We keep losing the same customers: small contract assemblers and company labs who've outgrown a bench placer but can't pay for a big-brand line. I want a floor-standing machine in our catalogue that sits in a line and puts surface-mount parts on circuit boards. About 150 a year. It has to cost us no more than $45,000 to build, or the price stops working.

It should carry ten parts per trip and average 10,000 an hour on an ordinary board, each within 0.05 mm. Parts run from 0.4 x 0.2 mm chips to 30 mm square, 12 mm tall and 30 g. Boards go from 60 x 60 to 450 x 350 mm, arrive from the left at 900 ±20 mm above the floor, and may only be carried and clamped within 5 mm of two edges. Handshake to IPC-SMEMA-9851. Give me room for at least 100 of our 8 mm tape feeders, reachable from front and back, with an operator able to work on either side. The feeders sit at 16 mm pitch in a slot 9 wide and 5 deep, with a 6 mm locating pin 76 mm above the table and a 5 mm plug 12 mm above it. They offer the part 25 mm short of the face those pins enter. The latch is on the feeder drawing.

Customers' floors and doors set the rest: at most 2.1 m along the line, 2.4 m across and 2.1 m high with everything fitted, and 2,200 kg. They have 380 V three-phase, 4 kW for us, and air at 0.5 MPa. Opening a cover must stop the motion, and a power cut must not leave anything sticking down into a board. How you build it and who makes what is up to you.

# The design

## What 3.6 seconds and 0.05 mm demand

At 10,000 parts an hour, ten parts get 3.6 s. I budget 0.3 s to pick, 0.7 s for two crossings from the front feeders and 0.24 s for each placement: 3.4 s. A placement is a 40 mm hop at 12 m/s² (2√(0.04/12) = 0.115 s), a 34 mm stroke down and up at 60 m/s² (0.095 s) and 0.03 s on the board.

So every axis must accelerate hard, and the structure must not answer by moving 0.05 mm. Heavy parts need a separate limit. A 30 g part weighs 0.29 N.

## One gantry over a fixed board

| Choice | Taken | Alternative | Why it loses |
|---|---|---|---|
| Motion | Head moves in x and y, board clamped | Board moves under the head | Placed parts ride on wet paste through every hop |
| Y drive | A screw on each side | One screw | The beam yaws: 0.01 mm of give over blocks 215 apart becomes 0.057 mm across 1,220 |
| Drive type | Ground ball screws | Linear motors | Magnet tracks and scales on three drives strain the $45,000 |
| Head | Ten spindles in a row | Turret | It picks one part at a time |
| Part inspection | Camera arm on the head | Fixed camera only | A detour on every trip |
| Base | Iron casting | Welded frame | Less mass against the recoil |

The spindles stand at 16 mm, the feeders' own pitch, so ten neighbouring feeders can be picked in one stroke.

## Axes against their motors

**Y.** Beam and head come to about 65 kg, an estimate until they are weighed. The two turning screws add about 40 kg (½·4.0 kg·0.0125²·(2π/0.025)² each). At 12 m/s² that is 1.3 kN, before the motors' own rotors. Two 750 W servos on a 25 mm lead give 2 x 2π·2.4·0.9/0.025 = 1,080 N continuously and 3,240 N at peak. At 1.5 m/s the screws turn at 3,600 rpm. Their longest free length is about 950 mm, which whirls near 4,560 rpm.

**X.** A 40 mm lead gives 340 N and 2 m/s at 3,000 rpm. Head and screw need about 18 kg x 12 = 220 N.

**Beam.** The head's 145 N sags it about 0.012 mm over 1,220 mm, counting only the two front flanges (FL³/48EI, I = 6.4 x 10⁶ mm⁴). The ribbed back makes it stiffer still.

**Z.** Each spindle has a 30 W servo, a module 0.5 pinion of 18 teeth and a rack: 0.095 N m/4.5 mm x 0.9 = 19 N. Motors 25 mm square don't fit at 16 mm pitch, so they stand at two heights, 30 mm apart. A return spring lifts each spindle with 3.5 N when raised and about 6.6 N at full stroke. That replaces ten brakes.

**Rotation.** One motor turns two spindles by one belt. Five of these, ten Z motors and the camera arm make 16 axes, exactly two eight-axis drives. Ten rotation motors would make 21 and need a third. This is a cost decision: the two spindles of a pair always turn together, so the second part's angle is set after the first is placed.

## Holding and seeing the parts

The large nozzle has a 5.5 mm bore. At 40 kPa it holds 0.95 N, three times the heaviest part's weight. What remains allows 22 m/s² upward, but sideways only friction holds: a coefficient of 0.2 allows 0.66 x 0.2/0.03 = 4 m/s². Heavy parts must cross and hop below that, at a limit found by trial.

The camera arm sweeps 206 mm under the raised nozzles while the head travels. It leaves 11 mm under the nozzle tips and sees 14 x 20 mm. Taller and larger parts go over a fixed camera behind the lane. A station beside it holds ten spare nozzles, with ten empty pockets for those coming off.

## The lane and the feeders

Boards ride at 915 mm on three belt sections. The front rail is fixed and the rear one moves on two linked lead screws, from 50 to 400 mm. A 40 mm air cylinder raises a table that pushes two blades up and squeezes the board against guides. At 0.25 MPa it gives 314 N; less about 137 N for the table, that clamps with some 175 N. Belt, blade and guide stay within 4.6 mm of the edge.

Each rail fills its belt loops to within 1 mm of the wheels. A ledge that stopped 11 mm short would leave a 13 mm opening at the nip, enough for a fingertip. What remains is about 4 mm.

Each bank has 60 slots. The X travel of ±450 mm lets all ten spindles reach x = ±378, which covers any board but not the end feeders.

## Materials and processes at 150 a year

| Pieces | Material | Process | What it asks of the shape |
|---|---|---|---|
| Bed | Cast iron | Sand casting, stress relief, milling | 1.2° draft, raised pads, both rail seats in one set-up |
| Beam | Aluminium A356 | Sand casting, stress relief, milling | Open ribbed back, stock on the seats |
| Head base, carriage, housings | Aluminium 6061 | Milling | No pattern to pay for |
| Conveyor rails, feeder tables | Aluminium 6061 | Routing | Plates, up to 76 mm thick |
| Holders, nozzles | Stainless steel | Turning | Round; a nozzle seats at any angle |
| Guides, blades | Stainless 304 | Laser | Flat sheet |
| Panels, pillars, roof | Steel DC01, mostly 1.5 mm | Laser and brake | Straight bends, no press tools |
| Side frames | S235 tube, bar and sheet | Sawing, laser and brake, welding | One weldment per side |
| Windows | Polycarbonate | Routing | Flat pane |

The bed pays for its pattern. Gantry recoil of 65 x 12 = 780 N against 1,900 kg is 0.4 m/s². With a 500 kg welded frame instead, the machine would weigh about 1,100 kg and see 0.7 m/s².

I buy rails, ball screws, motors, drives, ball splines, bearings, cameras, valves, cylinders, pump, hood locks and switchgear.

## Cables that follow the head

The head's two drives and its valve board ride on it. So the Y chain needs only seven lines: 48 V, bus, camera link, board supply, vacuum, air and the X motor's cable. Six go on to the head. Sixteen motor cables would not fit the chain's seven lanes.

## Building and servicing it

The levelled bed takes the electrical plates, lift, conveyor, fixed camera, nozzle station and feeder banks first, while the deck is open. Then come the Y rails against their shoulders, the screw drives on their pins, and the beam. The head is built on a bench and goes on with four screws, a dowel and a diamond pin. The cover frames, panels, hoods and consoles close the machine. For service, each lower bay panel comes off after four screws and the nut of its earth lead.

Y needs 0.1 s and about 75 mm to stop from 1.5 m/s, so a hood with a switch alone would let a hand in too early. A spring drives a 10 mm bolt from the right-hand pillar into each hood's rib. The safety relay lets it draw back only once both contactors have dropped and the controller reads standstill. With the power off, a tool frees it from the front: with the nearest feeders out, a hand reaches up under the hood's lip and behind the pillar's cheek. The side panels can't come off in a line, where the next machine begins 70 mm away.

## Check against the brief

| Target | Verdict |
|---|---|
| Ten parts a trip | Met for small parts; a 30 mm part blocks its neighbours |
| 10,000 an hour | Missed from the rear bank, and to be tested; with all ten picked together, 3.4 s from the front bank but about 3.7 s from the rear, board changes not counted. Hops must accelerate harder than 12 m/s², as far as settling and motor heat allow |
| Within 0.05 mm | To be tested, after mapping and calibration |
| Part range | 30 g: static hold met, 0.95 N; 30 mm square: 42 mm across corners turns in the head's 51 mm channel, but the fixed camera's field is still to be set; smallest chips to be tested |
| 12 mm tall | Met: placed parts end at 933, the camera arm passes at 938 and carried parts at 943 |
| Boards | Met: lane 50 to 400 wide; 450 long fits between stop and entry sensor. A 60 mm board crosses the 35 mm between two belts' flat runs: it can tip only once it is 30 mm out, where the next belt's round end lies just 0.8 mm lower and lifts it again |
| Edge grip, height | Height met: 915 mm. Belt, blade and guide keep to 4.6 mm, but three support pins bear on the board further in: missed, unless they come off the table or the buyer allows them, which is still to be asked |
| Handshake | Sockets and lines fitted; to be tested |
| 100 feeders, two sides | Met: 120, and a console on each side; the one keyboard and mouse move to the side in use |
| Feeder fit | Met for slot, pin and plug: 9 x 5 mm at 16 mm pitch, holes 76 and 12 mm above the table; the latch comb has yet to be compared with the feeder drawing |
| 2.1 x 2.4 x 2.1 m | Length and height met: 1.90 x 2.14 x 1.905 m over shelves and lamp. Loaded feeders aren't in the model; for 2.4 m across they may reach 805 mm out from their walls, so their length must be confirmed |
| 2,200 kg | Met without feeders: 1,900 kg; 120 loaded ones may add 2.5 kg each, so one must be weighed |
| 4 kW | To be tested: rated loads add up to about 3.95 kW before losses, but 2.25 kW of that is the gantry's, which it needs only in bursts. Two crossings and ten hops a trip take ½·105·(2·1.5² + 10·0.69²) = 490 J in Y and some 70 J in X (18 kg, twice to 2 m/s), 0.16 kW over 3.4 s. That leaves about 2.1 kW for friction, motor heat and losses, still to be measured |
| Air at 0.5 MPa | Met: the highest pressure used |
| Cover stops motion | Switches and locks on both hoods; stopping time to be tested |
| Power cut | Springs lift the spindles; to be tested against motor drag |
| $45,000 | Not costed, and a priced parts list must come before release; screws, shared rotation motors, no brakes and no press tools serve it |

Weak spots:
- Only four of ten spindles reach the outermost feeders.
- Each hood is bolted on one side only; how far its other corner gives to a pull is to be tested.
- Where feeders are missing, a hand can reach in below the hood, so this guard is missed. Empty slots need blanks that ship with every machine and come out only with a tool, and pulling a feeder must stop the axes. To be worked out: how a blank closes the 221 mm of height between the table and the hood's lip, how it holds in its slot, and a safe contact for each feeder, since the data bus isn't one.
- Each keyboard shelf reaches 90 mm past the conveyor's end, in front of the next machine; the buyer must say whether there is room.
- Return spring life at full stroke is unproven and needs a cycle test; only nozzle changes need nearly all of it.

Open points, none of them in the model that follows:
- Slot blanks and the stop for pulled feeders hold up its release.
- Quicker hops are a drive setting to try on the first machine; the 10,000 an hour stays open until they reach it.

design.py (build123d, millimetres) builds the pieces and their assembly, and ends with product, the parts list, where each made piece names the folder of its shop programs. Its other words: bodies: what moves as one, the first standing still; joins: how the copies of a body hold; joints: a tree, each at 0 in the pose drawn; stops: copies that meet at the end of a range; loops: pins that close a linkage; couples: gears, screws, belts and cables; followers: pushed along until they touch; springs: their two ends; cables: drawn only; order: each copy with the way it comes from, and how far; show: about six seconds of the product at work; yearly: how many are made in a year; spec: the ratings, loads, sizes and flows of such a product; drives: what moves each axis; tools: tool points with their payload. Part 1 of 7:

FILE: design.py
"""Ten-spindle SMT pick-and-place machine: iron bed, twin-screw gantry, in-line head, one conveyor lane, two feeder banks."""
import functools
import math

from build123d import *


# x runs with the boards, y to the rear. Pieces that stand once are drawn from the datum of their unit
# (floor centre, spindle row, screw support face), so that mating holes share their names.

# ---------------------------------------------------------------- shop standards
DRAFT, DRILL_POINT, LEAD_IN, SHAFT_FLAT = 1.2, 140, 0.5, 0.5
BOND, K6 = 0.02, 0.005  # play of a seat that takes retaining compound; interference of a bearing journal
THREAD = {2: (0.4, 1.6, 2.4, 4.4), 3: (0.5, 2.5, 3.4, 6), 4: (0.7, 3.3, 4.5, 8), 5: (0.8, 4.2, 5.5, 10), 6: (1, 5, 6.6, 11),
          8: (1.25, 6.8, 9, 15), 10: (1.5, 8.5, 11, 18), 24: (3, 21, 26, 40)}  # pitch, tap drill, clearance, counterbore
CAP_HEAD = {2: (3.8, 1.5), 3: (5.5, 2.5), 4: (7, 3), 5: (8.5, 4), 6: (10, 5), 8: (13, 6), 10: (16, 8)}
BUTTON_HEAD = {3: (5.7, 1.65, 2), 4: (7.6, 2.2, 2.5), 5: (9.5, 2.75, 3), 6: (10.5, 3.3, 4), 8: (14, 4.4, 5)}
CLINCH = {4: (5.4, 7.9, 2), 5: (6.4, 8.7, 2), 6: (8.7, 11, 4)}  # shank, body and its height
STANDOFF_D, STANDOFF_HIGH, STUD = 4.2, 8, (5, 12)

# ---------------------------------------------------------------- bought units
# Motors: flange, length, pilot and its height, shaft and its length, holes, their screw, whether they go through.
SERVO_750 = (80, 115, 70, 3, 19, 35, [(x, y) for x in (-31.8, 31.8) for y in (-31.8, 31.8)], 6, True)
SERVO_Z = (25, 73, 20, 2, 5, 15, [(9.9, 9.9), (-9.9, -9.9)], 3, False)
SERVO_R = (20, 55, 14, 1.5, 4, 14, [(7.8, 7.8), (-7.8, -7.8)], 2, False)
NEMA_17 = (42, 40, 22, 2, 5, 22, [(x, y) for x in (-15.5, 15.5) for y in (-15.5, 15.5)], 3, False)
NEMA_23 = (56, 56, 38, 1.5, 8, 21, [(x, y) for x in (-23.6, 23.6) for y in (-23.6, 23.6)], 4, True)
# Profile guides: rail width, height, screw and its counterbore; block width, length, top, holes, their screw and depth.
GUIDE_25 = (23, 22, 6, (11, 9), 48, 84, 40, [(x, y) for x in (-17.5, 17.5) for y in (-17.5, 17.5)], 6, 8)
GUIDE_15 = (15, 15, 4, (7.5, 5.3), 34, 61, 28, [(x, y) for x in (-13, 13) for y in (-13, 13)], 4, 5)
GUIDE_5 = (5, 3.6, 2, (3.6, 0.8), 12, 16, 6, [(0, -4), (0, 4)], 2, 2)
# Ball screws: shaft, nut, its length, flange across x and y, its thickness, holes, their screw, lead.
BALL_SCREW_Y = (25, 47, 64, (74, 49), 12, [(x, y) for x in (-26, 26) for y in (-15, 15)], 6, 25)
BALL_SCREW_X = (20, 36, 56, (40, 58), 10, [(x, y) for x in (-11.8, 11.8) for y in (-20.4, 20.4)], 5, 40)
GANTRY_COUPLING, WIDTH_COUPLING = (39, 38, 19, 12, 4, 14.5), (24, 25, 8, 8, 3, 8)  # outside, length, bores, clamp screw and its offset
MR148, B623, B608, B6002 = (8, 14, 4), (3, 10, 4), (8, 22, 7), (15, 32, 9)  # bore, outside, width
# Shoulder screws: shoulder, length, thread, length, head, height.
SLIDE_PIN, SPRING_PIN, SPRING_FOOT_PIN = (6, 1.8, 4, 7, 10, 3), (8, 16.4, 6, 6, 13, 5), (8, 17.9, 6, 6, 13, 5)
DOWEL, DOWEL_IN, DOWEL_SLOT = (6, 16), 8, 10  # locating pins of the screw drives and feeder banks; how deep they stand in the casting; length of a slot for one
SENSOR, SENSOR_HOLES, PROXIMITY, PROXIMITY_HOLES = (12, 20, 28), (-8, 8), (12, 10, 28), (1, 9)
CHAIN_END, CHAIN_INSIDE, CHAIN_SCREWS, CHAIN_SEAT = (72, 36, 20), 60, (22, 6), 3  # end bracket of a drag chain

# ---------------------------------------------------------------- cabinet
HALF_WIDTH, HALF_DEPTH, TOP, SKIRT, SKIN = 790, 840, 1509, 103, 1.5
BAY, PILLAR_SEAM, PILLAR_RETURN, PILLAR_RADIUS, GAP = 515, 738, 746, 40, 1
SIDE_SEAM, ROOF_SEAM, LIP = 940, 1420, 14
REAR_SHIFT = 100  # the rear bank stands further out than the front one
PANEL_Y, PANEL_TOP, PANEL_SCREW_X, PANEL_SCREW_Z = 553, 661, 460, (160, 624)
CHEEK_KNEE, CHEEK_SLOPE, CHEEK_WAIST = (-750, 1030), 31.5, (-785, 1140, 1370)
OUTER_SCREW_Y, OUTER_SCREW_Z = 795, (148, 695, 778)
CHEEK_SCREW_Y, CHEEK_SCREW_OFF, CHEEK_SCREW_Z = -805, 97, (781, 697, 653, 152)
SIDE_SCREW_Y, SIDE_SCREW_Z, BAND_SCREW_Y, BAND_SCREW_Z = 700, (148, 898, 982, 1375), (-731, -554, 0, 554, 731), 1473
VENT_Y, VENT_Z, VENT_COUNT, VENT_PITCH, VENT = (-520, -150, 150, 520), 1222, 6, 19, (124, 8)
OPENING_Y, OPENING_Z, GUARD_OUT, GUARD_T, GUARD_SCREW_Z = (-320, 430), 815, 70, 3, 962
FAN_Y, FAN_Z, FAN, FAN_PITCH, FILTER = (-235, 235), 320, 120, 105, 134
PULL, PULL_X, PULL_Z, HOOD_PULL, LATCH, LATCH_AT = (112, 60, 22), 234, 491, (108, 40, 18), (52, 34, 14), (-585, 432)
SNAP_RIM = 4
DOOR_X, DOOR_Z, DOOR_DEEP, DOOR_PIVOT, DOOR_GAP, CATCH_Z = (-755, -548), (202, 660), 20, 10, 2, (545, 565)
GAUGE, GAUGE_AT, SWITCH, SWITCH_AT = 62, (-655, 574), (42, 42, 25), (-655, 501)
DIAL_D, DIAL_SWEEP, DIAL_STEPS = 48, 270, 20  # a tick every 0.05 MPa
RECESS_X, RECESS_Z, RECESS_DEEP, ISOLATOR_Z, ISOLATOR, KEY_Z = (606, 710), (388, 541), 32, 498, 66, (432, 404)
INLETS = ((600, 180, 25), (680, 180, 16))  # mains gland and air bulkhead at the rear: x, z, hole
# IPC-SMEMA-9851 sockets, CPC shell 17, one in each rear pillar: x and z; flange, its thickness, pitch of its screws; barrel, its length outside and inside
SMEMA_AT, SMEMA_FLANGE, SMEMA_BARREL = (650, 320), (36.5, 2.4, 28.6), (23.8, 13, 14)
CONSOLE_X, CONSOLE_Z, CONSOLE, BUTTON_X, BUTTON_Z, STOP_X = 655, 1234, (196, 134, 10), (-62, -20, 22), (-31, 31), 62
SHELF_X, SHELF_OUT, SHELF_Z, SHELF_T, SUPPORT_X, SUPPORT_LOW = (520, 950), 230, 990, 4, (535, 785), 914
SHELF_SCREW_X, SHELF_SCREW_Z, USB, USB_AT = (558, 762), (940, 969), (136, 50, 20), (660, 941)
BACKING_Z, BACKING_T, MONITOR_PORT = (964, 984), 8, (1428, 28)  # bar behind the shelf; height and size of the monitor cable's hole
MONITOR, MONITOR_AT, MONITOR_TILT, VESA, VESA_UP = (386, 332, 24, 28), (720, -866, 1578), 5, 100, 46
SOCKET_BAY, BRACKET_NOTCH = (240, 85, 20), (25, 45)  # in the monitor's back; in each side of its bracket
TOWER_X, TOWER_D, TOWER_LENS, TOWER_TOP, TOWER_CIRCLE = -650, 50, 64, 1905, 27
HOOD_HALF, HOOD_Y, HOOD_RADIUS, HOOD_KINK, HOOD_LOW, HOOD_RIB, HOOD_OPEN = 512, -812, 55, 1058, (-785, 995), -780, 60
WINDOW_Z, WINDOW_T, TAPE_T, WINDOW_CLEAR = (1082, 1402), 4, 1, (485, 1098, 1390)
HINGE_Y, HINGE_Z, HINGE_X, HINGE_REACH, HINGE_PITCH, HINGE_LEAF = -335, 1514, 330, 22, 36, 3
STRUT_X, STRUT_FOOT, STRUT_HEAD = 498, (-760, 1376), (-500, 1492)  # gas springs
STRUT_PLATE, STRUT_EYE = (6, (-835, -750), (1368, 1438)), 16  # thickness, y and z of the plate behind a spring's foot
HOOD_RIB_T, HOOD_BAR, HOOD_STOP, HOOD_SWITCH, HOOD_SWITCH_Z = 5, (30, 8), (HOOD_RIB + 8, 1070), 20, (1096, 1118)
# Hood lock: width, length, depth; its studs from the bolt's axis; the bolt's collar and diameter, and its travel; y and z of its axis.
HOOD_LOCK, LOCK_STUD, LOCK_BOLT, LOCK_TRAVEL, LOCK_AT = (36, 80, 34), 47, (16, 10), 12, (HOOD_RIB - 16, 1270)
FOOT_X, FOOT_Y, FOOT_D, FOOT_THREAD = 620, 680, 110, 40

# ---------------------------------------------------------------- cover frame
TUBE, FLAT_TUBE, TUBE_WALL, PLATE = 40, 20, 4, 4
FRAME_OUT = HALF_WIDTH - SKIN
FRAME_X = FRAME_OUT - TUBE / 2
POST_Y, POST_WIDE, POST_LOW = (OUTER_SCREW_Y + SIDE_SCREW_Y) / 2, 135, 110
RAIL_TOP = TOP - SKIN - FLAT_TUBE
JAMB_Y, JAMB_TOP, HANGER_LOW = (-376, 486), 1005, 1355
CROSS_SCREW_XS = [s * FRAME_X + off for s in (-1, 1) for off in (-8, 8)]
CROSS_Y, STUB_Y, STUB_PITCH, STUB_LONG = -HINGE_Y - HINGE_REACH, 770, 80, 136
ROOF_SCREW_X = (0, 470, 560, 720)
LUG, LUG_X, LUG_Y = (90, 40, 8), 715, (-660, -416, 526, 660)
TUNNEL_X, TUNNEL_Z, TUNNEL_T = (641, 786), (695, 945), 2

# ---------------------------------------------------------------- bed
DECK, BED_LOW, BED_WALL, DECK_T, RIB_T, RIB_LOW, SOLE_T, PAD = 685, 130, 32, 34, 26, 565, 50, 698
BED_X, BED_Y, DECK_Y, ARCH = (530, 745), (-765, 790), (-535, 635), ((330, 500), (600, 540))  # arches of the inner and the outer wall: half span, top
RIB_X, RIB_Y = (-400, -135, 135, 400), (-521, -230, 50, 330, 621)
PIER_X, PIER_Y, PIER_TOP, PASSAGE_Y, PASSAGE_TOP = (581, 639), (-562, 806), 1000, (-330, 440), 942
CABLE_WAYS = [(x, y) for x in (-270, 270) for y in (-300, 400)]
FEEDER_WAYS = [(200, -316), (200, 416)]  # under the feeders' socket strips
DRAIN_D, DRAINS = 7, [(x, y) for x in (-480, 480) for y in (-150, 100, 380)]  # they also bolt the bed to the machine table
EARTH_POINT = (-205, 400, DECK)
CABINET_FLOOR, CABINET_BACK, CABINET_TOP, CABINET_HALF, CABINET_BOLTS = -535, -300, 520, 500, (554, (-510, -360))
AIR_X, AIR_LOW, AIR_BOLT_Y = (-735, -545), 240, -735

HEAD_X, HEAD_Y, X_TRAVEL, Y_TRAVEL = -110, 0, (-450, 450), (-420, 510)
Y_RAIL_X, Y_SEAT, Y_RAIL_LONG, Y_RAIL_MID, RAIL_PITCH = 610, 1005, 1240, 170, 60
# Reference edges: height of the shoulders inside the Y rails; height and start of that under the lower X rail; height and width of the lip under the beam's left foot.
Y_SHOULDER, X_SHOULDER, FOOT_LIP = 4, (2.5, -550), (3, 14)
Y_SCREW_X, Y_SCREW_Z, Y_DATUM, Y_BLOCKS, Y_NUT = 690, 1000, -470, (20, 235), -17
X_SCREW_Y, X_SCREW_Z, X_DATUM, X_RAIL_OFF, X_RAIL_LONG, X_BLOCK, X_NUT = 100, 1118, 540, 44, 1060, 45, 57
HOUSING, HOUSING_LONG, HOUSING_BOLTS = 43, 80, [(x, z) for x in (-17, 17) for z in (-56, -31)]
SUPPORT, SUPPORT_PILOT, SUPPORT_FLANGE, SUPPORT_IN, SUPPORT_RELIEF = 52, 40, 15, 17, (26, 1)  # FK15
SUPPORT_HOLES = [(x, y) for x in (-17.7, 17.7) for y in (-17.7, 17.7)]
TAIL, TAIL_TOP, TAIL_LONG, TAIL_BOLT, TAIL_ROWS, TAIL_WALL, TAIL_BEARING, BUFFER = 36, 22, 32, 21, (6, 26), 4, 6, 18
HOUSING_DOWELS, TAIL_DOWEL, HOUSING_SENSOR, TAIL_SENSOR = (-12, -68), 12, (-35.5, -16), (10, 16)
X_LIMIT = (96, 1177)  # sensors behind the carriage: they leave the upper rail's end 16 before the buffers
Y_BRACKET, X_BRACKET = (76, 30, 45, 50, 8, (24, 14)), (46, 28, 46, 44, 6, (14, 12))  # width, below and above the axis, length, screw, its places
BEAM_HALF, BEAM_FACE, BEAM_BACK, BEAM_HIGH, BEAM_RECESS, BEAM_WEB = 730, 82, 205, 120, 62, 10
BEAM_PARTING, FOOT_IN, FOOT_SPAN, FOOT_TOP, FOOT_SEAT = X_SCREW_Y + HOUSING, 580, (-25, 280), 1070, 1058
BEAM_LOW, FOOT_STOCK = Y_SEAT + GUIDE_25[6], 9
TRAY_Z, TRAY_X, TRAY_WALL, TRAY_SCREW_X, TRAY_SCREW_Z = (1182, 1184), (-640, 590), (122, 1204), (-600, -200, 200, 500), 1170
LOOP_Y, X_ANCHOR, LOOP_CABLE, CABLE_PITCH, CHAIN_LANES = 164, 0, 8, 8.5, 7
Y_TRAY_Z, Y_LOOP_X, Y_ANCHOR, MAST_TOP, MAST_SCREWS = 1200, -741, 110, 1328, ((-680, -640), (1090, 1150))

# ---------------------------------------------------------------- head, from the spindle row
SPINDLES, PITCH, Z_TRAVEL, TIP = 10, 16, 45, 955
HEAD_HALF, HEAD_TOP, HEAD_FACE, HEAD_BACK, HEAD_FRONT = 113, 1340, 30, 42, -42
CARRIAGE_T, CARRIAGE_Z, HEAD_SCREW_X, HEAD_SCREW_Z, HEAD_DOWEL_Z = 12, (1045, 1191), 104.5, (1062, 1176), 1118
SHELF, CHEEK_X, CHEEK_FRONT = (996, 1018), (88, 96), -10
MOTOR_BAND, MOTOR_SEAT, Z_MOTOR_Z, PINION_OFF = (1205, 1269), 36, (1222, 1252), -2.5
MODULE, TEETH, BACKLASH, PINION_Y, RACK_Y, RACK_Z, RACK_BACK = 0.5, 18, 0.04, (21, 27), (20, 26), (1212, 1304), 6.7
RACK_SCREW_X, RACK_SCREW_Z = 4.65, (1220, 1294)
Z_RAIL_MID, Z_RAIL_LONG, Z_RAIL_PITCH, Z_BLOCKS, Z_GROOVE = 1137, 130, 15, (1130, 1190), (5.02, 0.6)
SLIDER_WIDE, SLIDER_FRONT, SLIDER_TOP, ARM, BLOCK_LIP, RACK_LIP = 15, 14, 1308, (1110, 1121), 1.4, 1
STOP_BAR, STOP_PAD = (160, 14, 8, 48), (6, 4)
SPLINE_D, SPINDLE_BORE, SPINDLE_Z, SPINDLE_NOSE, SPLINE_NUT_Z, SPLINE_GROOVE = 4 - BOND, 1.5, (980.5, 1125), (3.6, 0.6), (993, 1026), (1, 1.6)
COLLAR_D, COLLAR_HIGH, COLLAR_SCREW_Z, SWIVEL_HIGH, SWIVEL_PORT, SWIVEL_TURN = 10, 6, 2.5, 24, 19, 21
# Springs: wire, outside, coils, free length. The cushion lets a nozzle give way by 1.5, at 1.5 to 2 N.
RETURN_SPRING, CUSHION_SPRING, CUSHION, CUSHION_BORE = (0.5, 6.3, 48, 130), (0.25, 2.3, 14, 12), 1.5, (2.5, 6)
HOLDER_LOW, HOLDER_TOP, HOLDER_D, HOLDER_PLAY, NOZZLE_SHANK, MAGNET_HIGH, NOZZLE_FLANGE = 970, 991, 9, 0.03, 6, 2, (10, 11.5)
KEY_AT, KEY_SCREW = (4.2, 988), (2.5, 0.98, 0.5)  # radius and height of the holder's key; its length, its dog and the dog's length
# Nozzles: bore, tip, neck. At 40 kPa the large one holds 0.95 N, three times the weight of a 30 g part; the fine one takes 0.4 x 0.2 chips.
NOZZLE, LARGE_NOZZLE, FINE_NOZZLE = (0.8, 1.8, 4), (5.5, 7, 7), (0.15, 0.35, 4)
R_MOTOR_Y, BRIDGE_Z, BRIDGE_HALF, BRIDGE_SCREW_X, R_BELT_Z = -27, (1028, 1034), 86, 81.5, 1021.5
R_PULLEY, R_PINION = (30, 13.9), (15, 6.7)  # 1.5 mm pitch: teeth, outside
RETAINER_SCREWS, FLY_LOW, FLY_SCREWS, FIDUCIAL = (64, 10.5), 945, (48, 22), (101, -27)
# Flying camera: width and top of the channel for the parts (35 square turns in it), back of the housing; its arm: parked at, width, y and z, runner's y.
FLY_CHANNEL, FLY_BACK, SCAN_PARK, SCAN_WIDE, SCAN_Y, SCAN_Z, SCAN_RUNNER = (51, 963), 60, 103, 10, (-12, 49), (938, 944), 42
CARRIER_Z, CARRIER_T, MANIFOLD_Z, MANIFOLD_HALF, MANIFOLD_T = (1150, 1340), 2, (1160, 1216), 98, 20
PORT_Z, GALLERY_Y, VALVE_SCREW_Z, MANIFOLD_SCREW_Z, CARRIER_SCREW_Z = (1171, 1182, 1202), -21, (1176.5, 1207), (1166, 1211), 1332
GALLERY_THREAD = (10, 1, 9)  # M10 x 1 and its tap drill
BOARD, BOARD_HOLES, HEAD_BOARD_Z = (172, 70, 1.6), [(x, y) for x in (-81, 0, 81) for y in (-15, 30)], 1290
BOARD_SOCKETS = [(x, -29) for x in range(-72, 73, PITCH)] + [(30, 4), (46, 4)]  # ten channels and two plain inputs
AMP, AMP_X, AMP_Z, AMP_PITCH, AMP_ROWS, HORN_Z = (88, 70, 48), 67, 1304, 28, (-17, -5, 7), (1290, 1325)
HEAD_GEAR = {"Camera hub": ((16, 70, 40), [(-HEAD_SCREW_X, 1266)])}

# ---------------------------------------------------------------- conveyor, from the fixed rail's inner face but for its ends
TRANSFER, LANE_Y, LANE, LANE_RANGE = 915, -245, 300, (50, 400)  # SMEMA height 900 +-20
RAIL_HALF, RAIL_T, RAIL_Z, LEDGE, SECTION, WHEEL_X, WHEEL_D, BELT_T = 860, 10, (830, 921), 3, 567, 266, 30, 1
RAIL_FLARE, LEDGE_LOW, BELT_Y, EDGE_GRIP = (7, 3.5), 886, (0.4, 2.9), 4.6  # IPC-SMEMA-9851: a lead-in of 3 at 30 degrees at most, and no more than 5 of a board's edge
WHEEL_Z = TRANSFER - BELT_T - WHEEL_D / 2
NOSE = (12.5, 24, 1)  # of the ledge, in the belt's nip: its end before the wheel's axis, its height, its play round the wheel
GUIDE_SCREW_X, BLADE_HALF, BLADE_PIN, LIFT = (-230, 0, 230), 240, (180, (858, 894)), 20
STAND_X, STAND_T, STAND_HALF, STAND_EAR, STAND_TOP, STAND_BOLT, RAIL_SCREW = 400, 20, 55, 20, 865, 66, (35, 846)
SHAFT_OFF, SHAFT_Z, SHAFT_D, SHAFT_IN, BUSH = 28, 775, 20, 12, (32, 42)
REAR_STAND_Y = LANE_Y + LANE_RANGE[1] + RAIL_T + (STAND_T + BUSH[1]) / 2
WIDTH_LEAD, WIDTH_MOTOR_Y, WIDTH_PULLEY, TENSIONER_Z, TAKE_UP, HOME_Z = 3, 274, (20, 30.7), 737, 8, 790
TABLE_Z, TABLE_HALF, TABLE_Y, LIFT_POSTS, LIFT_BOLT = (797, 805), 243, (-243, 165), (170, 130), 20
TABLE_MID = sum(TABLE_Y) / 2
LIFT_BUSH_LONG, LIFT_BUSH_HOLES = 70, [(-19, 0), (19, 0), (0, -19), (0, 19)]  # LMF16LUU
MINI_RAM, MINI_OFF = 70, 20  # small cylinders: end of the rod, rod from the mounting face
STOPPER_X, STOPPER_Z, STOPPER_LIFT, SENSOR_X, SENSOR_Z = 262, 850, 15, (-640, -262, 222, 640), 860
CAMERA_Y, CAMERA_TOP, CAMERA_SCREW_Z, UPRIGHT_SCREW = 290, 870, (730, 760), 40
STATION_AT, STATION_TOP, STATION_HALF, STATION_ROWS, SHUTTER = (-260, 310), 924, 105, (-12, 12), 6
STATION_SEAT, POCKET_DEEP = CAMERA_TOP + 30, 1.7

# ---------------------------------------------------------------- feeder banks: 60 stations for 8 mm tape (EIA-481)
STATIONS, BANK_HALF, BANK_BACK, BANK_TOP, WALL_T, WALL_TOP = 60, 488, -345, 774, 15, 915
BANK_FRONT = -PANEL_Y + SKIN
BANK_BOLTS, WALL_BOLTS, WALL_ROWS, DUCT_SCREWS = ((-448, 0, 448), (-485, -380)), (192, 725), ((850, 6), (786, 5)), (198, 818)
APRON_Z, APRON_SCREWS, COMB_Z, COMB_T, COMB_SCREWS = (687, 715), ((-372, 0, 372), 704), (716, 768), 2, ((10, 96), 746)
COMB_GAP, COMB_SPACER = 6, (8, 4.3)  # the feeders' latches hook into this gap behind the comb
FEEDER_PORT, PORT_SCREW = (960, 28, 22), (400, 20)
FEEDER_SLOT, PICK, REJECT, REJECT_Z = (9, 5), 25, (90, 56, 28), 884  # a feeder offers its part PICK before the wall
MAGNET, REJECT_MAGNETS = (12, 3), (24, 898)

# ---------------------------------------------------------------- electrics and air
# On the plates: width, height, depth, then x and z of each copy.
FRONT_GEAR = {"Servo drive": ((50, 160, 170), [(-450, 400), (-385, 400), (-320, 400)]), "Stepper drive": ((40, 150, 100), [(-240, 400), (-185, 400)]),
              "Motion controller": ((200, 120, 45), [(210, 420)]), "Safety relay": ((90, 100, 115), [(365, 420)]), "Feeder supply": ((66, 125, 125), [(455, 420)]),
              "Signal terminals": ((300, 45, 45), [(-280, 210)])}
REAR_GEAR = {"Breaker": ((54, 85, 75), [(-440, 430)]), "Mains filter": ((70, 140, 90), [(-350, 420)]), "Contactor": ((45, 80, 90), [(-275, 430), (-220, 430)]),
             "Supply 24 V": ((66, 125, 125), [(-140, 430)]), "Supply 48 V": ((110, 125, 150), [(0, 430)]), "Secondary breaker": ((54, 85, 75), [(92, 430)]),
             "Power terminals": ((300, 45, 45), [(280, 450)])}
AIR_GEAR = {"Filter regulator": ((42, 130, 42), [(-700, 380)]), "Blow regulator": ((30, 70, 36), [(-595, 450)]),
            "Dump valve": ((40, 70, 40), [(-705, 560)]), "Lift regulator": ((30, 70, 36), [(-590, 580)]), "Air valve": ((18, 70, 30), [(-635, 320), (-605, 320), (-575, 320)])}
COMPUTER, TRANSFORMER, PUMP = ((330, 200, 150), 250), ((300, 170, 200), -250), ((300, 150, 180), 260)  # on the floors: size, x
FLOOR_GEAR_Y, EAR, IO_BOARD_AT, PORT_D, PANEL_FOOT = -425, 9, (-30, 420), 60, 26


# ---------------------------------------------------------------- features, used inside BuildPart
RIGHT, LEFT, BACK, FRONT, UP, DOWN = (1, 0, 0), (-1, 0, 0), (0, 1, 0), (0, -1, 0), (0, 0, 1), (0, 0, -1)
CUT, BOTH, FOOTED = Mode.SUBTRACT, (-1, 1), (Align.CENTER, Align.CENTER, Align.MIN)


def mid(size, centre=0):
    return centre - size / 2, centre + size / 2


def row(count, pitch, centre=0):
    return [centre + (k - (count - 1) / 2) * pitch for k in range(count)]


def grid(xs, ys, zs):
    listed = lambda v: v if isinstance(v, (list, tuple)) else [v]
    return [(x, y, z) for x in listed(xs) for y in listed(ys) for z in listed(zs)]


def polar(radius, degrees):
    return radius * math.cos(math.radians(degrees)), radius * math.sin(math.radians(degrees))


def facing(points, way):
    """A place at each point, with its z along way."""
    return [Plane(p, x_dir=BACK if abs(way[0]) == 1 else RIGHT, z_dir=way).location for p in points]


def across(axis, at):
    """The sketch plane square to an axis; its coordinates are y z, x z or x y."""
    return {"x": Plane.YZ.offset(at), "y": Plane.XZ.offset(-at), "z": Plane.XY.offset(at)}[axis]


def outline(plane, corners):
    """A closed sketch; a corner with a third number is rounded by it."""
    with BuildSketch(plane) as sketch:
        Polygon(*[c[:2] for c in corners], align=None)
        for c in corners:
            if len(c) > 2 and c[2]:
                fillet(sketch.vertices().sort_by_distance((c[0], c[1], 0))[0], c[2])
    return sketch.sketch


def oblong(u, v, r=0):
    return [(u[0], v[0], r), (u[1], v[0], r), (u[1], v[1], r), (u[0], v[1], r)]


def prism(axis, span, corners, mode=Mode.ADD):
    extrude(outline(across(axis, min(span)), corners), abs(span[1] - span[0]), dir={"x": RIGHT, "y": BACK, "z": UP}[axis], mode=mode)


def block(x, y, z, mode=Mode.ADD, r=0, axis="z"):
    """A box between pairs of coordinates; r rounds its edges along the axis."""
    span, u, v = {"x": (x, y, z), "y": (y, x, z), "z": (z, x, y)}[axis]
    prism(axis, span, oblong(sorted(u), sorted(v), r), mode)


def blocks(points, size, mode=Mode.ADD):
    with Locations(*points):
        Box(*size, mode=mode)


def tapered(axis, start, end, corners, r, mode=Mode.ADD):
    """A cast prism that has these corners at start, rounded by r, and narrows by the draft toward end."""
    way = Vector({"y": BACK, "z": UP}[axis]) * math.copysign(1, end - start)
    with BuildPart() as body:
        prism(axis, (start, end), corners)
        draft([face for face in body.faces() if abs(face.normal_at().dot(way)) < 0.5], Plane(across(axis, start).origin, z_dir=way), DRAFT)
        fillet([edge for edge in body.edges() if abs(edge.tangent_at().dot(way)) > 0.5], r)
    add(body.part, mode=mode)


def drafted(axis, start, end, u, v, r, mode=Mode.ADD):
    tapered(axis, start, end, oblong(sorted(u), sorted(v)), r, mode)


def rods(points, way, d, length, mode=Mode.ADD):
    with Locations(*facing(points, way)):
        Cylinder(d / 2, length, align=FOOTED, mode=mode)


def holes(points, way, d, depth):
    rods(points, way, d, depth, CUT)


def seats(points, way, d, depth):
    """Bores that locate a part, with a lead-in."""
    holes(points, way, d, depth)
    with Locations(*facing(points, way)):
        Cone(d / 2 + LEAD_IN, d / 2, LEAD_IN, align=FOOTED, mode=CUT)


def flatted(d, start, end, mode=Mode.ADD):
    """A shaft, or its bore, with a flat toward x."""
    with BuildSketch(Plane.XY.offset(start)) as section:
        Circle(d / 2)
        with Locations((d - SHAFT_FLAT, 0)):
            Rectangle(d, d, mode=CUT)
    extrude(section.sketch, end - start, dir=UP, mode=mode)


def turned(profile, mode=Mode.ADD):
    """Revolves corners (diameter, z) about z."""
    revolve(outline(Plane.XZ, [(d / 2, z) for d, z in profile]), Axis.Z, mode=mode)


@functools.cache
def drilling(d, depth, thread=0, thread_depth=0):
    with BuildPart() as room:
        mouth = [(thread, 0), (thread, thread_depth), (d, thread_depth)] if thread else [(d, 0)]
        turned([(0, 0), *mouth, (d, depth), (0, depth + d / 2 / math.tan(math.radians(DRILL_POINT / 2)))])
    return room.part


def blind(points, way, d, depth):
    with Locations(*facing(points, way)):
        add(drilling(d, depth), mode=CUT)


def tapped(points, way, m, depth):
    """Blind threads, drilled two pitches deeper."""
    with Locations(*facing(points, way)):
        add(drilling(THREAD[m][1], depth + 2 * THREAD[m][0], m, depth), mode=CUT)


def reamed(points, way, d, depth):
    """Blind holes for pins, drilled 1 deeper."""
    with Locations(*facing(points, way)):
        add(drilling(round(d - 0.2, 1), depth + 1, d, depth), mode=CUT)


def pin_holes(points, way):
    """In a casting: the pins are pressed in."""
    reamed(points, way, DOWEL[0] - BOND, DOWEL_IN)


def pin_seats(points, way):
    """In the piece that is set down on the pins."""
    reamed(points, way, DOWEL[0] + BOND, DOWEL[1] - DOWEL_IN + 1)
    seats(points, way, DOWEL[0] + BOND, 1)


def screw_holes(points, way, m, depth, sink=0):
    """Clearance holes, counterbored by sink."""
    holes(points, way, THREAD[m][2], depth)
    if sink:
        holes(points, way, THREAD[m][3], sink)


def slots(points, way, length, width, depth, angle=0):
    with BuildSketch(*facing(points, way)) as sketch:
        SlotOverall(length, width, rotation=angle)
    extrude(sketch.sketch, depth, dir=way, mode=CUT)


def hexagon(z, flats, mode=Mode.ADD):
    prism("z", z, [polar(flats / math.sqrt(3), a) for a in range(0, 360, 60)], mode)


def strip(axis, span, line, t, radii=None):
    """Bent sheet of one section: the metal lies to the left of the line; radii are the inner ones."""
    points = [Vector(*p) for p in line]
    ways = [(b - a).normalized() for a, b in zip(points, points[1:])]
    lefts = [Vector(-w.Y, w.X) for w in ways]
    near, far = [line[0]], [tuple(points[0] + lefts[0] * t)[:2]]
    for k, p in enumerate(points[1:-1]):
        r, inward = (radii[k] if radii else t), ways[k].cross(ways[k + 1]).Z > 0
        q = p + (lefts[k] + lefts[k + 1]) * (t / (1 + lefts[k].dot(lefts[k + 1])))
        near.append((p.X, p.Y, r + t * inward))
        far.append((q.X, q.Y, r + t * (not inward)))
    prism(axis, span, [*near, line[-1], tuple(points[-1] + lefts[-1] * t)[:2], *far[::-1]])


def bend(start, end, out, up, t, leg=0):
    """A square bend of inner radius t on the edge start-end of a sheet's outer face, which ends toward out; a leg rises from it."""
    start, end, out, up = (Vector(v) for v in (start, end, out, up))
    with BuildSketch(Plane(start, x_dir=out, z_dir=out.cross(up))) as section:
        with Locations((0, 2 * t)):
            Circle(2 * t)
            Circle(t, mode=CUT)
        Rectangle(2 * t, 2 * t, align=Align.MIN, mode=Mode.INTERSECT)
        if leg:
            with Locations((t, 2 * t)):
                Rectangle(t, leg - 2 * t, align=Align.MIN)
    extrude(section.sketch, (end - start).length, dir=(end - start).normalized())


def flange(start, end, out, up, t, leg):
    """A lip along part of a sheet's edge start-end, with a relief on each side."""
    start, end, out, up = (Vector(v) for v in (start, end, out, up))
    along = (end - start).normalized()
    block(*zip(start - along * t - out * 2 * t, end + along * t + up * t), CUT)
    bend(start - out * 2 * t, end - out * 2 * t, out, up, t, leg)


def belt(wheels, thickness, width):
    """A closed belt along z that lies on wheels (x, y, diameter), listed anticlockwise."""
    for grow, mode in ((thickness, Mode.ADD), (0, CUT)):
        rims = [(Vector(x, y), d / 2 + grow) for x, y, d in wheels]
        pairs = list(zip(rims, rims[1:] + rims[:1]))
        angles = [math.degrees(math.atan2((b - a).Y, (b - a).X) - math.acos((ra - rb) / (b - a).length)) for (a, ra), (b, rb) in pairs]
        with BuildSketch() as loop:
            with BuildLine():
                for k, ((a, ra), (b, rb)) in enumerate(pairs):
                    CenterArc(a, ra, angles[k - 1], (angles[k] - angles[k - 1]) % 360)
                    Line(a + polar(ra, angles[k]), b + polar(rb, angles[k]))
            make_face()
        extrude(loop.sketch, width, dir=UP, mode=mode)


# ---------------------------------------------------------------- standard parts
@functools.cache
def make_screw(standard):
    kind, size = standard.split()[:2]
    m, length = map(float, size[1:].split("x"))
    with BuildPart() as screw:
        if kind == "ISO4762":
            d, key = CAP_HEAD[m]
            turned([(0, -length), (m, -length), (m, 0), (d, 0), (d, m), (0, m)])
            hexagon((m / 2, m), key, CUT)
        elif kind == "ISO7380":
            d, high, key = BUTTON_HEAD[m]
            turned([(0, -length), (m, -length), (m, 0), (d, 0), (d, 0.15 * high), (0.8 * d, 0.6 * high), (0.45 * d, high), (0, high)])
            hexagon((0.4 * high, high), key * 0.8, CUT)
        else:
            turned([(0, -length), (m, -length), (m, 0), (0, 0)])
    return screw.part


def make_pin(d, length):
    with BuildPart() as pin:
        rods([(0, 0, 0)], UP, d, length)
    return pin.part


def make_diamond_pin(d, length, shank):
    """Beyond its shank it is relieved along x, so that it only stops turning."""
    with BuildPart() as pin:
        rods([(0, 0, 0)], UP, d, length)
        for s in BOTH:
            prism("z", (shank, length), [(s * 0.1 * d, d / 2), (s * 0.4 * d, 0), (s * 0.1 * d, -d / 2), (s * d, -d / 2), (s * d, d / 2)][::s], CUT)
    return pin.part


def make_pan_screw(m, length, head, high):
    with BuildPart() as screw:
        turned([(0, -length), (m, -length), (m, 0), (head, 0), (head, high), (0, high)])
        for size in ((0.6 * head, 0.4, high), (0.4, 0.6 * head, high)):
            blocks([(0, 0, high)], size, CUT)
    return screw.part


def make_ring(outside, bore, length):
    with BuildPart() as ring:
        turned([(bore, 0), (outside, 0), (outside, length), (bore, length)])
    return ring.part


def make_inner_ring(bearing):
    bore, outside, width = bearing
    return make_ring(bore + 0.32 * (outside - bore), bore, width)


def make_outer_ring(bearing):
    bore, outside, width = bearing
    race, lip = bore + 0.32 * (outside - bore) + 0.1, bore + 0.68 * (outside - bore)
    with BuildPart() as ring:
        turned([(lip, 0), (outside, 0), (outside, width), (lip, width), (lip, width - 0.3), (race, width - 0.3), (race, 0.3), (lip, 0.3)])
    return ring.part


def make_motor(size):
    """A square motor; the shaft leaves its face at z = 0 toward +z."""
    side, length, pilot, pilot_high, shaft, _, spots, m, through = size
    with BuildPart() as motor:
        half, corner = side / 2, side * (0.32 if through else 0.08)
        block(mid(side), mid(side), (-max(0.1 * side, 2 * m * (not through) + 2), 0), r=0.06 * side)
        prism("z", (-0.75 * length, -1), [(sx * a, sy * b) for sx, sy, turn in ((1, 1, 1), (-1, 1, -1), (-1, -1, 1), (1, -1, -1)) for a, b in ((half, half - corner), (half - corner, half))[::turn]])
        rods([(0, 0, -length)], UP, 0.92 * side, 0.25 * length)
        block(mid(0.4 * side), (0.3 * side, half), (-length, -0.75 * length))
        rods([(0, 0, 0)], UP, pilot, pilot_high)
        holes([(0, 0, pilot_high)], DOWN, shaft + 0.1, pilot_high + 0.6 * length)
        holes([(x, y, 0) for x, y in spots], DOWN, THREAD[m][2] if through else m, 0.1 * side if through else 1.5 * m)
    return motor.part


def make_rotor(size, flat=0):
    """flat: how far it runs from the shaft's end."""
    length, shaft, shaft_length = size[1], size[4], size[5]
    with BuildPart() as rotor:
        rods([(0, 0, -0.6 * length + 0.05)], UP, shaft, 0.6 * length + shaft_length - flat - 0.05)
        if flat:
            flatted(shaft, shaft_length - flat, shaft_length)
    return rotor.part


def make_rail(size, length, spots):
    """A profile rail along x on z = 0."""
    wide, high, m, sink = size[:4]
    with BuildPart() as rail:
        prism("x", mid(length), rail_section(wide, high))
        screw_holes(grid(spots, 0, high), DOWN, m, high)
        holes(grid(spots, 0, high), DOWN, *sink)
    return rail.part


def rail_section(wide, high, play=0.0):
    half, groove = wide / 2 + play, 0.1 * wide
    side = [(half, 0), (half, 0.4 * high), (half - groove, 0.5 * high), (half - groove, 0.65 * high), (half, 0.75 * high), (half, high + play)]
    return side + [(-y, z) for y, z in side[::-1]]


def make_guide_block(size):
    wide, high, _, _, block_wide, length, top, spots, m, depth = size
    with BuildPart() as carriage:
        block(mid(0.7 * length), mid(block_wide), (0.3 * high, top))
        block(mid(length), mid(0.96 * block_wide), (0.3 * high, 0.97 * top))
        prism("x", mid(length), rail_section(wide, high, 0.03), CUT)
        holes([(x, y, top) for x, y in spots], DOWN, m, depth)
    return carriage.part


def make_pulley(teeth, d, bore, width, below, above, flat=False):
    """A toothed pulley from z = 0 to width, with a flange or hub (diameter, length) below and above."""
    with BuildPart() as pulley:
        rods([(0, 0, 0)], UP, d, width)
        holes([(*polar(0.49 * d, 360 * k / teeth), 0) for k in range(teeth)], UP, 1.8 * d / teeth, width)
        for hub, z, way in ((below, 0, DOWN), (above, width, UP)):
            if hub:
                rods([(0, 0, z)], way, *hub)
        if flat:
            flatted(bore, -50, 50, CUT)
        else:
            holes([(0, 0, -50)], UP, bore, 100)
    return pulley.part


def make_belt(wheels, thickness, width):
    with BuildPart() as loop:
        belt(wheels, thickness, width)
    return loop.part


def make_shoulder_screw(size):
    d, length, m, thread, head, high = size
    with BuildPart() as screw:
        turned([(0, -thread), (m, -thread), (m, 0), (d, 0), (d, length), (head, length), (head, length + high), (0, length + high)])
        hexagon((length + 0.3 * high, length + high), 0.6 * m, CUT)
    return screw.part


# ---------------------------------------------------------------- datums of the units
HERE, TURNED = Location(), Rot(0, 0, 180)
ENDS = [HERE, TURNED]
BANKS = [HERE, Pos(0, REAR_SHIFT, 0) * TURNED]
BEAM, HEAD = Pos(0, HEAD_Y, 0), Pos(HEAD_X, HEAD_Y, 0)
Y_DRIVES = [Plane((s * Y_SCREW_X, Y_DATUM, Y_SCREW_Z), x_dir=LEFT, z_dir=BACK).location for s in BOTH]
X_DRIVE = Plane((X_DATUM, X_SCREW_Y, X_SCREW_Z), x_dir=DOWN, z_dir=LEFT).location
Y_NUT_AT, X_NUT_AT = HEAD_Y + Y_NUT - Y_DATUM, X_DATUM - HEAD_X - X_NUT
Y_TAIL = Y_NUT_AT + Y_TRAVEL[1] - HEAD_Y + BALL_SCREW_Y[2] + BUFFER
X_TAIL = X_NUT_AT + HEAD_X - X_TRAVEL[0] + BALL_SCREW_X[2] + BUFFER
Y_RAIL_HOLES, X_RAIL_HOLES = row(21, RAIL_PITCH), row(18, RAIL_PITCH)
X_RAIL_Z = [X_SCREW_Z + s * X_RAIL_OFF for s in BOTH]
LANES = [Pos(0, LANE_Y, 0), Pos(0, LANE_Y + LANE, 0) * TURNED]
STAND_XS, STAND_YS = [s * STAND_X for s in BOTH], (LANE_Y - RAIL_T - STAND_T / 2, REAR_STAND_Y + STAND_T / 2)
SPINDLE_XS = row(SPINDLES, PITCH)


def moved(places, points):
    return [tuple((at * Pos(p)).position) for at in places for p in points]


def mirrored(values):
    return sorted({s * v for v in (values if isinstance(values, (list, tuple)) else [values]) for s in BOTH})


HOUSING_FEET = [(x, -HOUSING, z) for x, z in HOUSING_BOLTS]
TAIL_FEET = grid(mirrored(TAIL_BOLT), -TAIL, TAIL_ROWS)
HOUSING_PINS, TAIL_PINS, BANK_PINS = grid(0, -HOUSING, HOUSING_DOWELS), grid(mirrored(TAIL_DOWEL), -TAIL, TAIL_LONG / 2), grid(BANK_BOLTS[0][::2], sum(BANK_BOLTS[1]) / 2, PAD)
Y_EDGE, X_EDGE, FOOT_EDGE = Y_RAIL_X - GUIDE_25[0] / 2, X_RAIL_Z[0] - GUIDE_15[0] / 2, -Y_RAIL_X - GUIDE_25[4] / 2
Z_RAIL_HOLES, Z_SEAT, Z_GROOVE_LONG = row(9, Z_RAIL_PITCH), HEAD_FACE + Z_GROOVE[1], Z_RAIL_LONG + 6
STAND_BOLTS = [(x + s * STAND_BOLT, y, PAD) for x in STAND_XS for y in STAND_YS for s in BOTH]
UPRIGHTS = [(0, CAMERA_Y + 35), STATION_AT]
UPRIGHT_BOLTS = [(x + s * STAND_BOLT, y, PAD) for x, y in UPRIGHTS for s in BOTH]
WIDTH_BOLTS = grid(row(2, 44, STAND_X - SHAFT_OFF), WIDTH_MOTOR_Y + 22, PAD)
POST_POINTS = grid(mirrored(LIFT_POSTS[0]), row(2, 2 * LIFT_POSTS[1], TABLE_MID), PAD)
LIFT_BOLTS = grid(mirrored(LIFT_BOLT), row(2, 2 * LIFT_BOLT, TABLE_MID), PAD)
BANK_POINTS = grid(*BANK_BOLTS, PAD)
BAY_RAIL_POINTS = grid(row(3, 440), -PANEL_Y + 30, DECK)
LUG_POINTS = grid(mirrored(LUG_X), LUG_Y, DECK)
FOOT_POINTS = grid(mirrored(FOOT_X), mirrored(FOOT_Y), BED_LOW)
CABINET_POINTS = grid(mirrored(CABINET_BOLTS[0]), CABINET_BOLTS[1], BED_LOW)
AIR_POINTS = grid((AIR_X[0] + 40, AIR_X[1] - 30), AIR_BOLT_Y, DECK)
# Machined pads: x, y, foot and top.
DECK_PADS = [(mid(170, x), mid(44, y), DECK, PAD) for x in STAND_XS for y in STAND_YS] + [(mid(44, x), mid(44, y), DECK, PAD) for x, y, _ in POST_POINTS]
DECK_PADS += [(mid(70, x), mid(150, y), DECK, PAD) for x, y, _ in moved(BANKS, grid(BANK_BOLTS[0], sum(BANK_BOLTS[1]) / 2, 0))]
DECK_PADS += [(mid(76), mid(76, TABLE_MID), DECK, PAD), *[(mid(170, x), mid(44, y), DECK, PAD) for x, y in UPRIGHTS],
              (mid(84, STAND_X - SHAFT_OFF), mid(56, WIDTH_MOTOR_Y + 18), DECK, PAD)]
TOP_PADS = [pad for s in BOTH for pad in ((mid(44, s * Y_RAIL_X), mid(Y_RAIL_LONG + 6, Y_RAIL_MID), PIER_TOP, Y_SEAT + Y_SHOULDER),
                                          (mid(88, s * Y_SCREW_X), mid(84, Y_DATUM - HOUSING_LONG / 2), Y_SCREW_Z - HOUSING - 5, Y_SCREW_Z - HOUSING),
                                          (mid(62, s * Y_SCREW_X), mid(TAIL_LONG + 6, Y_DATUM + Y_TAIL + TAIL_LONG / 2), Y_SCREW_Z - TAIL - 5, Y_SCREW_Z - TAIL))]


# ---------------------------------------------------------------- bed
def bed_casting(stock=0):
    """The bed without its cores: parted at the deck, with stock on its pads."""
    with BuildPart() as bed:
        drafted("z", DECK, DECK - DECK_T, mid(2 * BED_X[0] + 20), DECK_Y, 5)
        for x in RIB_X:
            drafted("z", DECK - 1, RIB_LOW, mid(RIB_T, x), (RIB_Y[0], RIB_Y[-1]), 4)
        for y in RIB_Y:
            drafted("z", DECK - 1, RIB_LOW, mid(2 * BED_X[0] + 30), mid(RIB_T, y), 4)
        for s in BOTH:
            drafted("z", DECK, BED_LOW, [s * x for x in BED_X], BED_Y, 20)
            for wall, (half, top) in zip(BED_X, ARCH):
                prism("x", (s * wall, s * sum(BED_X) / 2), [(-half - 10, BED_LOW), (half + 10, BED_LOW), (half, top, 60), (-half, top, 60)], CUT)
            drafted("z", DECK, PIER_TOP, [s * x for x in PIER_X], PIER_Y, 12)
        for x, y, foot, top in DECK_PADS + TOP_PADS:
            if DECK < foot < PIER_TOP:
                inward = math.copysign(Y_RAIL_X, x[0])
                outward = max(x, key=abs) + math.copysign(10, x[0])
                drafted("z", DECK, foot, (inward, outward), (y[0] - 8, y[1] + 8), 12)
            drafted("z", foot, top + stock, x, y, 6)
    return bed.part


def leg_core(s):
    """The hollow of a leg and of its motor's pedestal; it leaves a sole for each foot, and ends below in its print."""
    with BuildPart() as core:
        roof, low = DECK - DECK_T, BED_LOW - 60
        drafted("z", roof, low, (s * (BED_X[0] + BED_WALL), s * (BED_X[1] - BED_WALL)), (BED_Y[0] + BED_WALL, BED_Y[1] - BED_WALL), 20)
        for end in BOTH:
            drafted("z", low, BED_LOW + SOLE_T, mid(300, s * FOOT_X), (end * (FOOT_Y - 45), end * HALF_DEPTH), 5, CUT)
        drafted("z", roof, Y_SCREW_Z - HOUSING - 32, (s * (Y_RAIL_X + 5), s * (BED_X[1] - BED_WALL - 5)), mid(56, Y_DATUM - HOUSING_LONG / 2), 12)
    return core.part


def passage_core(s):
    """The window in a Y support through which the boards run, with a print on each side."""
    with BuildPart() as core:
        prism("x", mid(2 * BED_X[1]), [(PASSAGE_Y[0] - 8, DECK), (PASSAGE_Y[1] + 8, DECK), (PASSAGE_Y[1], PASSAGE_TOP, 15), (PASSAGE_Y[0], PASSAGE_TOP, 15)])
        drafted("z", DECK, PIER_TOP, mid(140, s * Y_RAIL_X), BED_Y, 5, Mode.INTERSECT)
    return core.part


def bed_cores():
    return [core(s) for core in (leg_core, passage_core) for s in BOTH]


def make_bed():
    with BuildPart() as bed:
        add(bed_casting())
        add(bed_cores(), mode=CUT)
        for s in BOTH:
            block((s * Y_EDGE, s * PIER_X[1]), PIER_Y, (Y_SEAT, Y_SEAT + Y_SHOULDER), CUT)
        pin_holes(moved(Y_DRIVES, HOUSING_PINS) + moved([at * Pos(0, 0, Y_TAIL) for at in Y_DRIVES], TAIL_PINS) + moved(BANKS, BANK_PINS), DOWN)
        for points, d in ((CABLE_WAYS + FEEDER_WAYS, 25), (DRAINS, DRAIN_D)):
            holes([(x, y, DECK) for x, y in points], DOWN, d, DECK_T)
        tapped(grid(mirrored(Y_RAIL_X), [Y_RAIL_MID + y for y in Y_RAIL_HOLES], Y_SEAT), DOWN, 6, 14)
        tapped(moved(Y_DRIVES, HOUSING_FEET) + STAND_BOLTS + UPRIGHT_BOLTS + moved(BANKS, BANK_POINTS), DOWN, 8, 18)
        tapped(moved([at * Pos(0, 0, Y_TAIL) for at in Y_DRIVES], TAIL_FEET) + LIFT_BOLTS + [EARTH_POINT], DOWN, 5, 14)
        tapped(WIDTH_BOLTS + AIR_POINTS + moved(BANKS, BAY_RAIL_POINTS), DOWN, 6, 13)
        tapped(POST_POINTS + LUG_POINTS, DOWN, 10, 18)
        tapped(moved(BANKS, CABINET_POINTS), UP, 8, 18)
        holes(FOOT_POINTS, UP, 24, SOLE_T)
    return bed.part


def make_foot():
    with BuildPart() as foot:
        turned([(0, 0), (FOOT_D - 4, 0), (FOOT_D, 2), (FOOT_D, 14), (FOOT_D - 8, 18), (56, 22), (52, 28), (24, 28), (24, BED_LOW + FOOT_THREAD), (0, BED_LOW + FOOT_THREAD)])
        hexagon((28, 44), 41)
        hexagon((BED_LOW - 20, BED_LOW), 36)  # lock nut
    return foot.part


def make_nut(m, flats, high):
    with BuildPart() as nut:
        hexagon((0, high), flats)
        holes([(0, 0, 0)], UP, m, high)
    return nut.part


# ---------------------------------------------------------------- screw drives, along z from the support's seat
def make_motor_housing():
    with BuildPart() as housing:
        block(mid(2 * HOUSING), mid(2 * HOUSING), (-HOUSING_LONG, 0))
        block(mid(56), (-25, HOUSING), (-HOUSING_LONG + 10, -SUPPORT_IN), CUT, r=9, axis="y")
        seats([(0, 0, 0)], DOWN, SUPPORT_PILOT + 0.05, SUPPORT_IN)
        seats([(0, 0, -HOUSING_LONG)], UP, SERVO_750[2] + 0.05, SERVO_750[3] + 0.5)
        holes([(0, 0, -HOUSING_LONG)], UP, 44, 11)
        tapped([(x, y, 0) for x, y in SUPPORT_HOLES], DOWN, 5, 12)
        tapped([(x, y, -HOUSING_LONG) for x, y in SERVO_750[6]], UP, 6, 13)
        screw_holes([(x, -25, z) for x, z in HOUSING_BOLTS], FRONT, 8, HOUSING - 25, 9)
        pin_seats(HOUSING_PINS, BACK)
        tapped(grid(HOUSING_SENSOR[0], HOUSING, [HOUSING_SENSOR[1] + z for z in SENSOR_HOLES]), FRONT, 3, 6)
    return housing.part


def make_support():
    with BuildPart() as support:
        block(mid(SUPPORT), mid(SUPPORT), (0, SUPPORT_FLANGE), r=4)
        rods([(0, 0, 0)], DOWN, SUPPORT_PILOT, SUPPORT_IN)
        holes([(0, 0, SUPPORT_FLANGE)], DOWN, 22.1, SUPPORT_FLANGE + SUPPORT_IN)
        holes([(0, 0, SUPPORT_FLANGE)], DOWN, *SUPPORT_RELIEF)  # the screw's shoulder bears on the sleeve alone
        screw_holes([(x, y, SUPPORT_FLANGE) for x, y in SUPPORT_HOLES], DOWN, 5, SUPPORT_FLANGE, 6)
    return support.part


def make_support_sleeve():
    with BuildPart() as sleeve:
        turned([(15, -25), (25, -25), (25, -SUPPORT_IN - 0.05), (22, -SUPPORT_IN - 0.05), (22, SUPPORT_FLANGE), (15, SUPPORT_FLANGE)])
    return sleeve.part


def make_ball_screw(size, tail):
    d, pitch = size[0], size[7] / 2  # two starts; the tracks are drawn as rings
    with BuildPart() as screw:
        starts = [SUPPORT_FLANGE + 10 + k * pitch for k in range(int((tail - 40) / pitch))]
        tracks = [corner for z in starts for corner in ((d, z), (d - 3, z + 2), (d, z + 4))]
        turned([(0, -43), (12, -43), (12, -25), (15, -25), (15, SUPPORT_FLANGE), (d, SUPPORT_FLANGE), *tracks, (d, tail - 2), (19, tail - 2),
                (19, tail + TAIL_BEARING), (15 + K6, tail + TAIL_BEARING), (15 + K6, tail + TAIL_BEARING + 12), (0, tail + TAIL_BEARING + 12)])
    return screw.part

def make_ball_nut(size):
    d, outside, length, flange, thick, spots, m, _ = size
    with BuildPart() as nut:
        rods([(0, 0, 0)], UP, max(flange), thick)
        block(mid(flange[0]), mid(flange[1]), (0, thick), Mode.INTERSECT)
        rods([(0, 0, 0)], UP, outside, length)
        holes([(0, 0, 0)], UP, d + 0.1, length)
        screw_holes([(x, y, 0) for x, y in spots], UP, m, thick)
    return nut.part


def bracket_points(size):
    return grid(mirrored(size[5][0]), size[2], row(2, 2 * size[5][1], size[3] / 2))


def make_nut_bracket(size, screw):
    wide, below, above, length, m, _ = size
    with BuildPart() as bracket:
        block(mid(wide), (-below, above), (0, length))
        seats([(0, 0, 0)], UP, screw[1] + 0.2, length)
        tapped([(x, y, 0) for x, y in screw[5]], UP, screw[6], 14)
        tapped(bracket_points(size), FRONT, m, 16)
    return bracket.part


def make_tail_housing():
    """Its wall takes the buffer; the bearing goes in from behind and floats in its seat."""
    with BuildPart() as housing:
        block(mid(SUPPORT), (-TAIL, TAIL_TOP), (0, TAIL_LONG))
        seats([(0, 0, TAIL_LONG)], DOWN, B6002[1], TAIL_LONG - TAIL_WALL)
        holes([(0, 0, 0)], UP, 28, TAIL_WALL)
        screw_holes(TAIL_FEET, BACK, 5, TAIL + TAIL_TOP)
        pin_seats(TAIL_PINS, BACK)
        tapped(grid(TAIL_SENSOR[0], TAIL_TOP, [TAIL_SENSOR[1] + z for z in SENSOR_HOLES]), FRONT, 3, 6)
    return housing.part


def clamp_screws(size):
    return grid(size[5], size[4], (0.2 * size[1], 0.8 * size[1]))


def make_coupling(size):
    """Two slit hubs on a flexible middle."""
    outside, length, first, second, m, _ = size
    a, b = 0.42 * length, 0.58 * length
    with BuildPart() as coupling:
        turned([(second, 0), (outside, 0), (outside, a), (0.85 * outside, a), (0.85 * outside, b), (outside, b), (outside, length), (second, length)])
        holes([(0, 0, 0)], UP, first, 0.54 * length)
        for hub in ((0, a), (b, length)):
            block((0, outside), mid(1), hub, CUT)
        holes(clamp_screws(size), BACK, THREAD[m][3], outside)
        screw_holes(clamp_screws(size), FRONT, m, m)
        holes(clamp_screws(size), FRONT, m, outside)
    return coupling.part


# ---------------------------------------------------------------- beam
Y_BLOCK_POINTS = [(s * Y_RAIL_X + b, y + a, BEAM_LOW) for s in BOTH for y in Y_BLOCKS for a, b in GUIDE_25[7]]
Y_BRACKET_POINTS = moved([at * Pos(0, 0, Y_NUT - Y_DATUM + BALL_SCREW_Y[4]) for at in Y_DRIVES], bracket_points(Y_BRACKET))
BEAM_POCKETS = [((12 - BEAM_HALF, -FOOT_IN), BEAM_FACE + 18), ((X_DATUM + 5, BEAM_HALF - 12), BEAM_PARTING + 24)]  # span and floor; the first is cored
POCKET_Z = mid(88, X_SCREW_Z)


def beam_casting(stock=0, cored=True):
    """The beam as poured: parted at the motor's seat, diagonal ribs behind, a channel for the screw in front."""
    with BuildPart() as beam:
        high, floor = mid(BEAM_HIGH, X_SCREW_Z), X_SCREW_Y + TAIL
        drafted("y", BEAM_PARTING, BEAM_BACK, mid(2 * BEAM_HALF), high, 4)
        drafted("y", BEAM_PARTING, BEAM_FACE - X_SHOULDER[0], (-BEAM_HALF, X_DATUM - 2), high, 4)
        if not stock:
            face = [(X_SHOULDER[1], high[0]), (X_SHOULDER[1], X_EDGE), (X_DATUM, X_EDGE), (X_DATUM, high[1]), (-BEAM_HALF, high[1]), (-BEAM_HALF, high[0])]
            prism("y", (BEAM_FACE - X_SHOULDER[0], BEAM_FACE), face, CUT)
        for s in BOTH:
            for end in FOOT_SPAN:
                drafted("y", BEAM_PARTING, end, (s * FOOT_IN, s * BEAM_HALF), (BEAM_LOW - FOOT_STOCK, FOOT_TOP), 1)
        if not stock:
            lip, tip, low = FOOT_EDGE - FOOT_LIP[1], BEAM_LOW - FOOT_LIP[0], BEAM_LOW - 10
            prism("y", FOOT_SPAN, [(-BEAM_HALF, low), (BEAM_HALF, low), (BEAM_HALF, BEAM_LOW), (FOOT_EDGE, BEAM_LOW), (FOOT_EDGE, tip), (lip, tip), (lip, BEAM_LOW), (-BEAM_HALF, BEAM_LOW)], CUT)
        prism("x", (-X_DATUM - 10, X_DATUM), [(BEAM_FACE - 5, X_SCREW_Z - BEAM_RECESS / 2 - 1), (floor, X_SCREW_Z - BEAM_RECESS / 2 + 1, 3),
                                              (floor, X_SCREW_Z + BEAM_RECESS / 2 - 1, 3), (BEAM_FACE - 5, X_SCREW_Z + BEAM_RECESS / 2 + 1)], CUT)
        for k, x in enumerate(row(13, 80, -20)):
            base, tip = (X_SCREW_Z + (1 if k % 2 else -1) * rise for rise in (-44, 48))
            tapered("y", BEAM_BACK, floor + BEAM_WEB * (1 + (k < 2)), [(x - 72, base), (x + 72, base), (x, tip)], 6, CUT)  # shallower behind the tail bearing
        for span, bottom in BEAM_POCKETS[not cored:]:
            drafted("y", BEAM_BACK, bottom, span, POCKET_Z, 10, CUT)
        if stock:
            drafted("y", BEAM_PARTING, BEAM_PARTING - stock, (X_DATUM - 4, X_DATUM + HOUSING_LONG + 4), mid(2 * HOUSING, X_SCREW_Z), 4)
            drafted("y", floor, floor - stock, mid(TAIL_LONG + 6, X_DATUM - X_TAIL - TAIL_LONG / 2), mid(SUPPORT + 1, X_SCREW_Z), 4)
    return beam.part
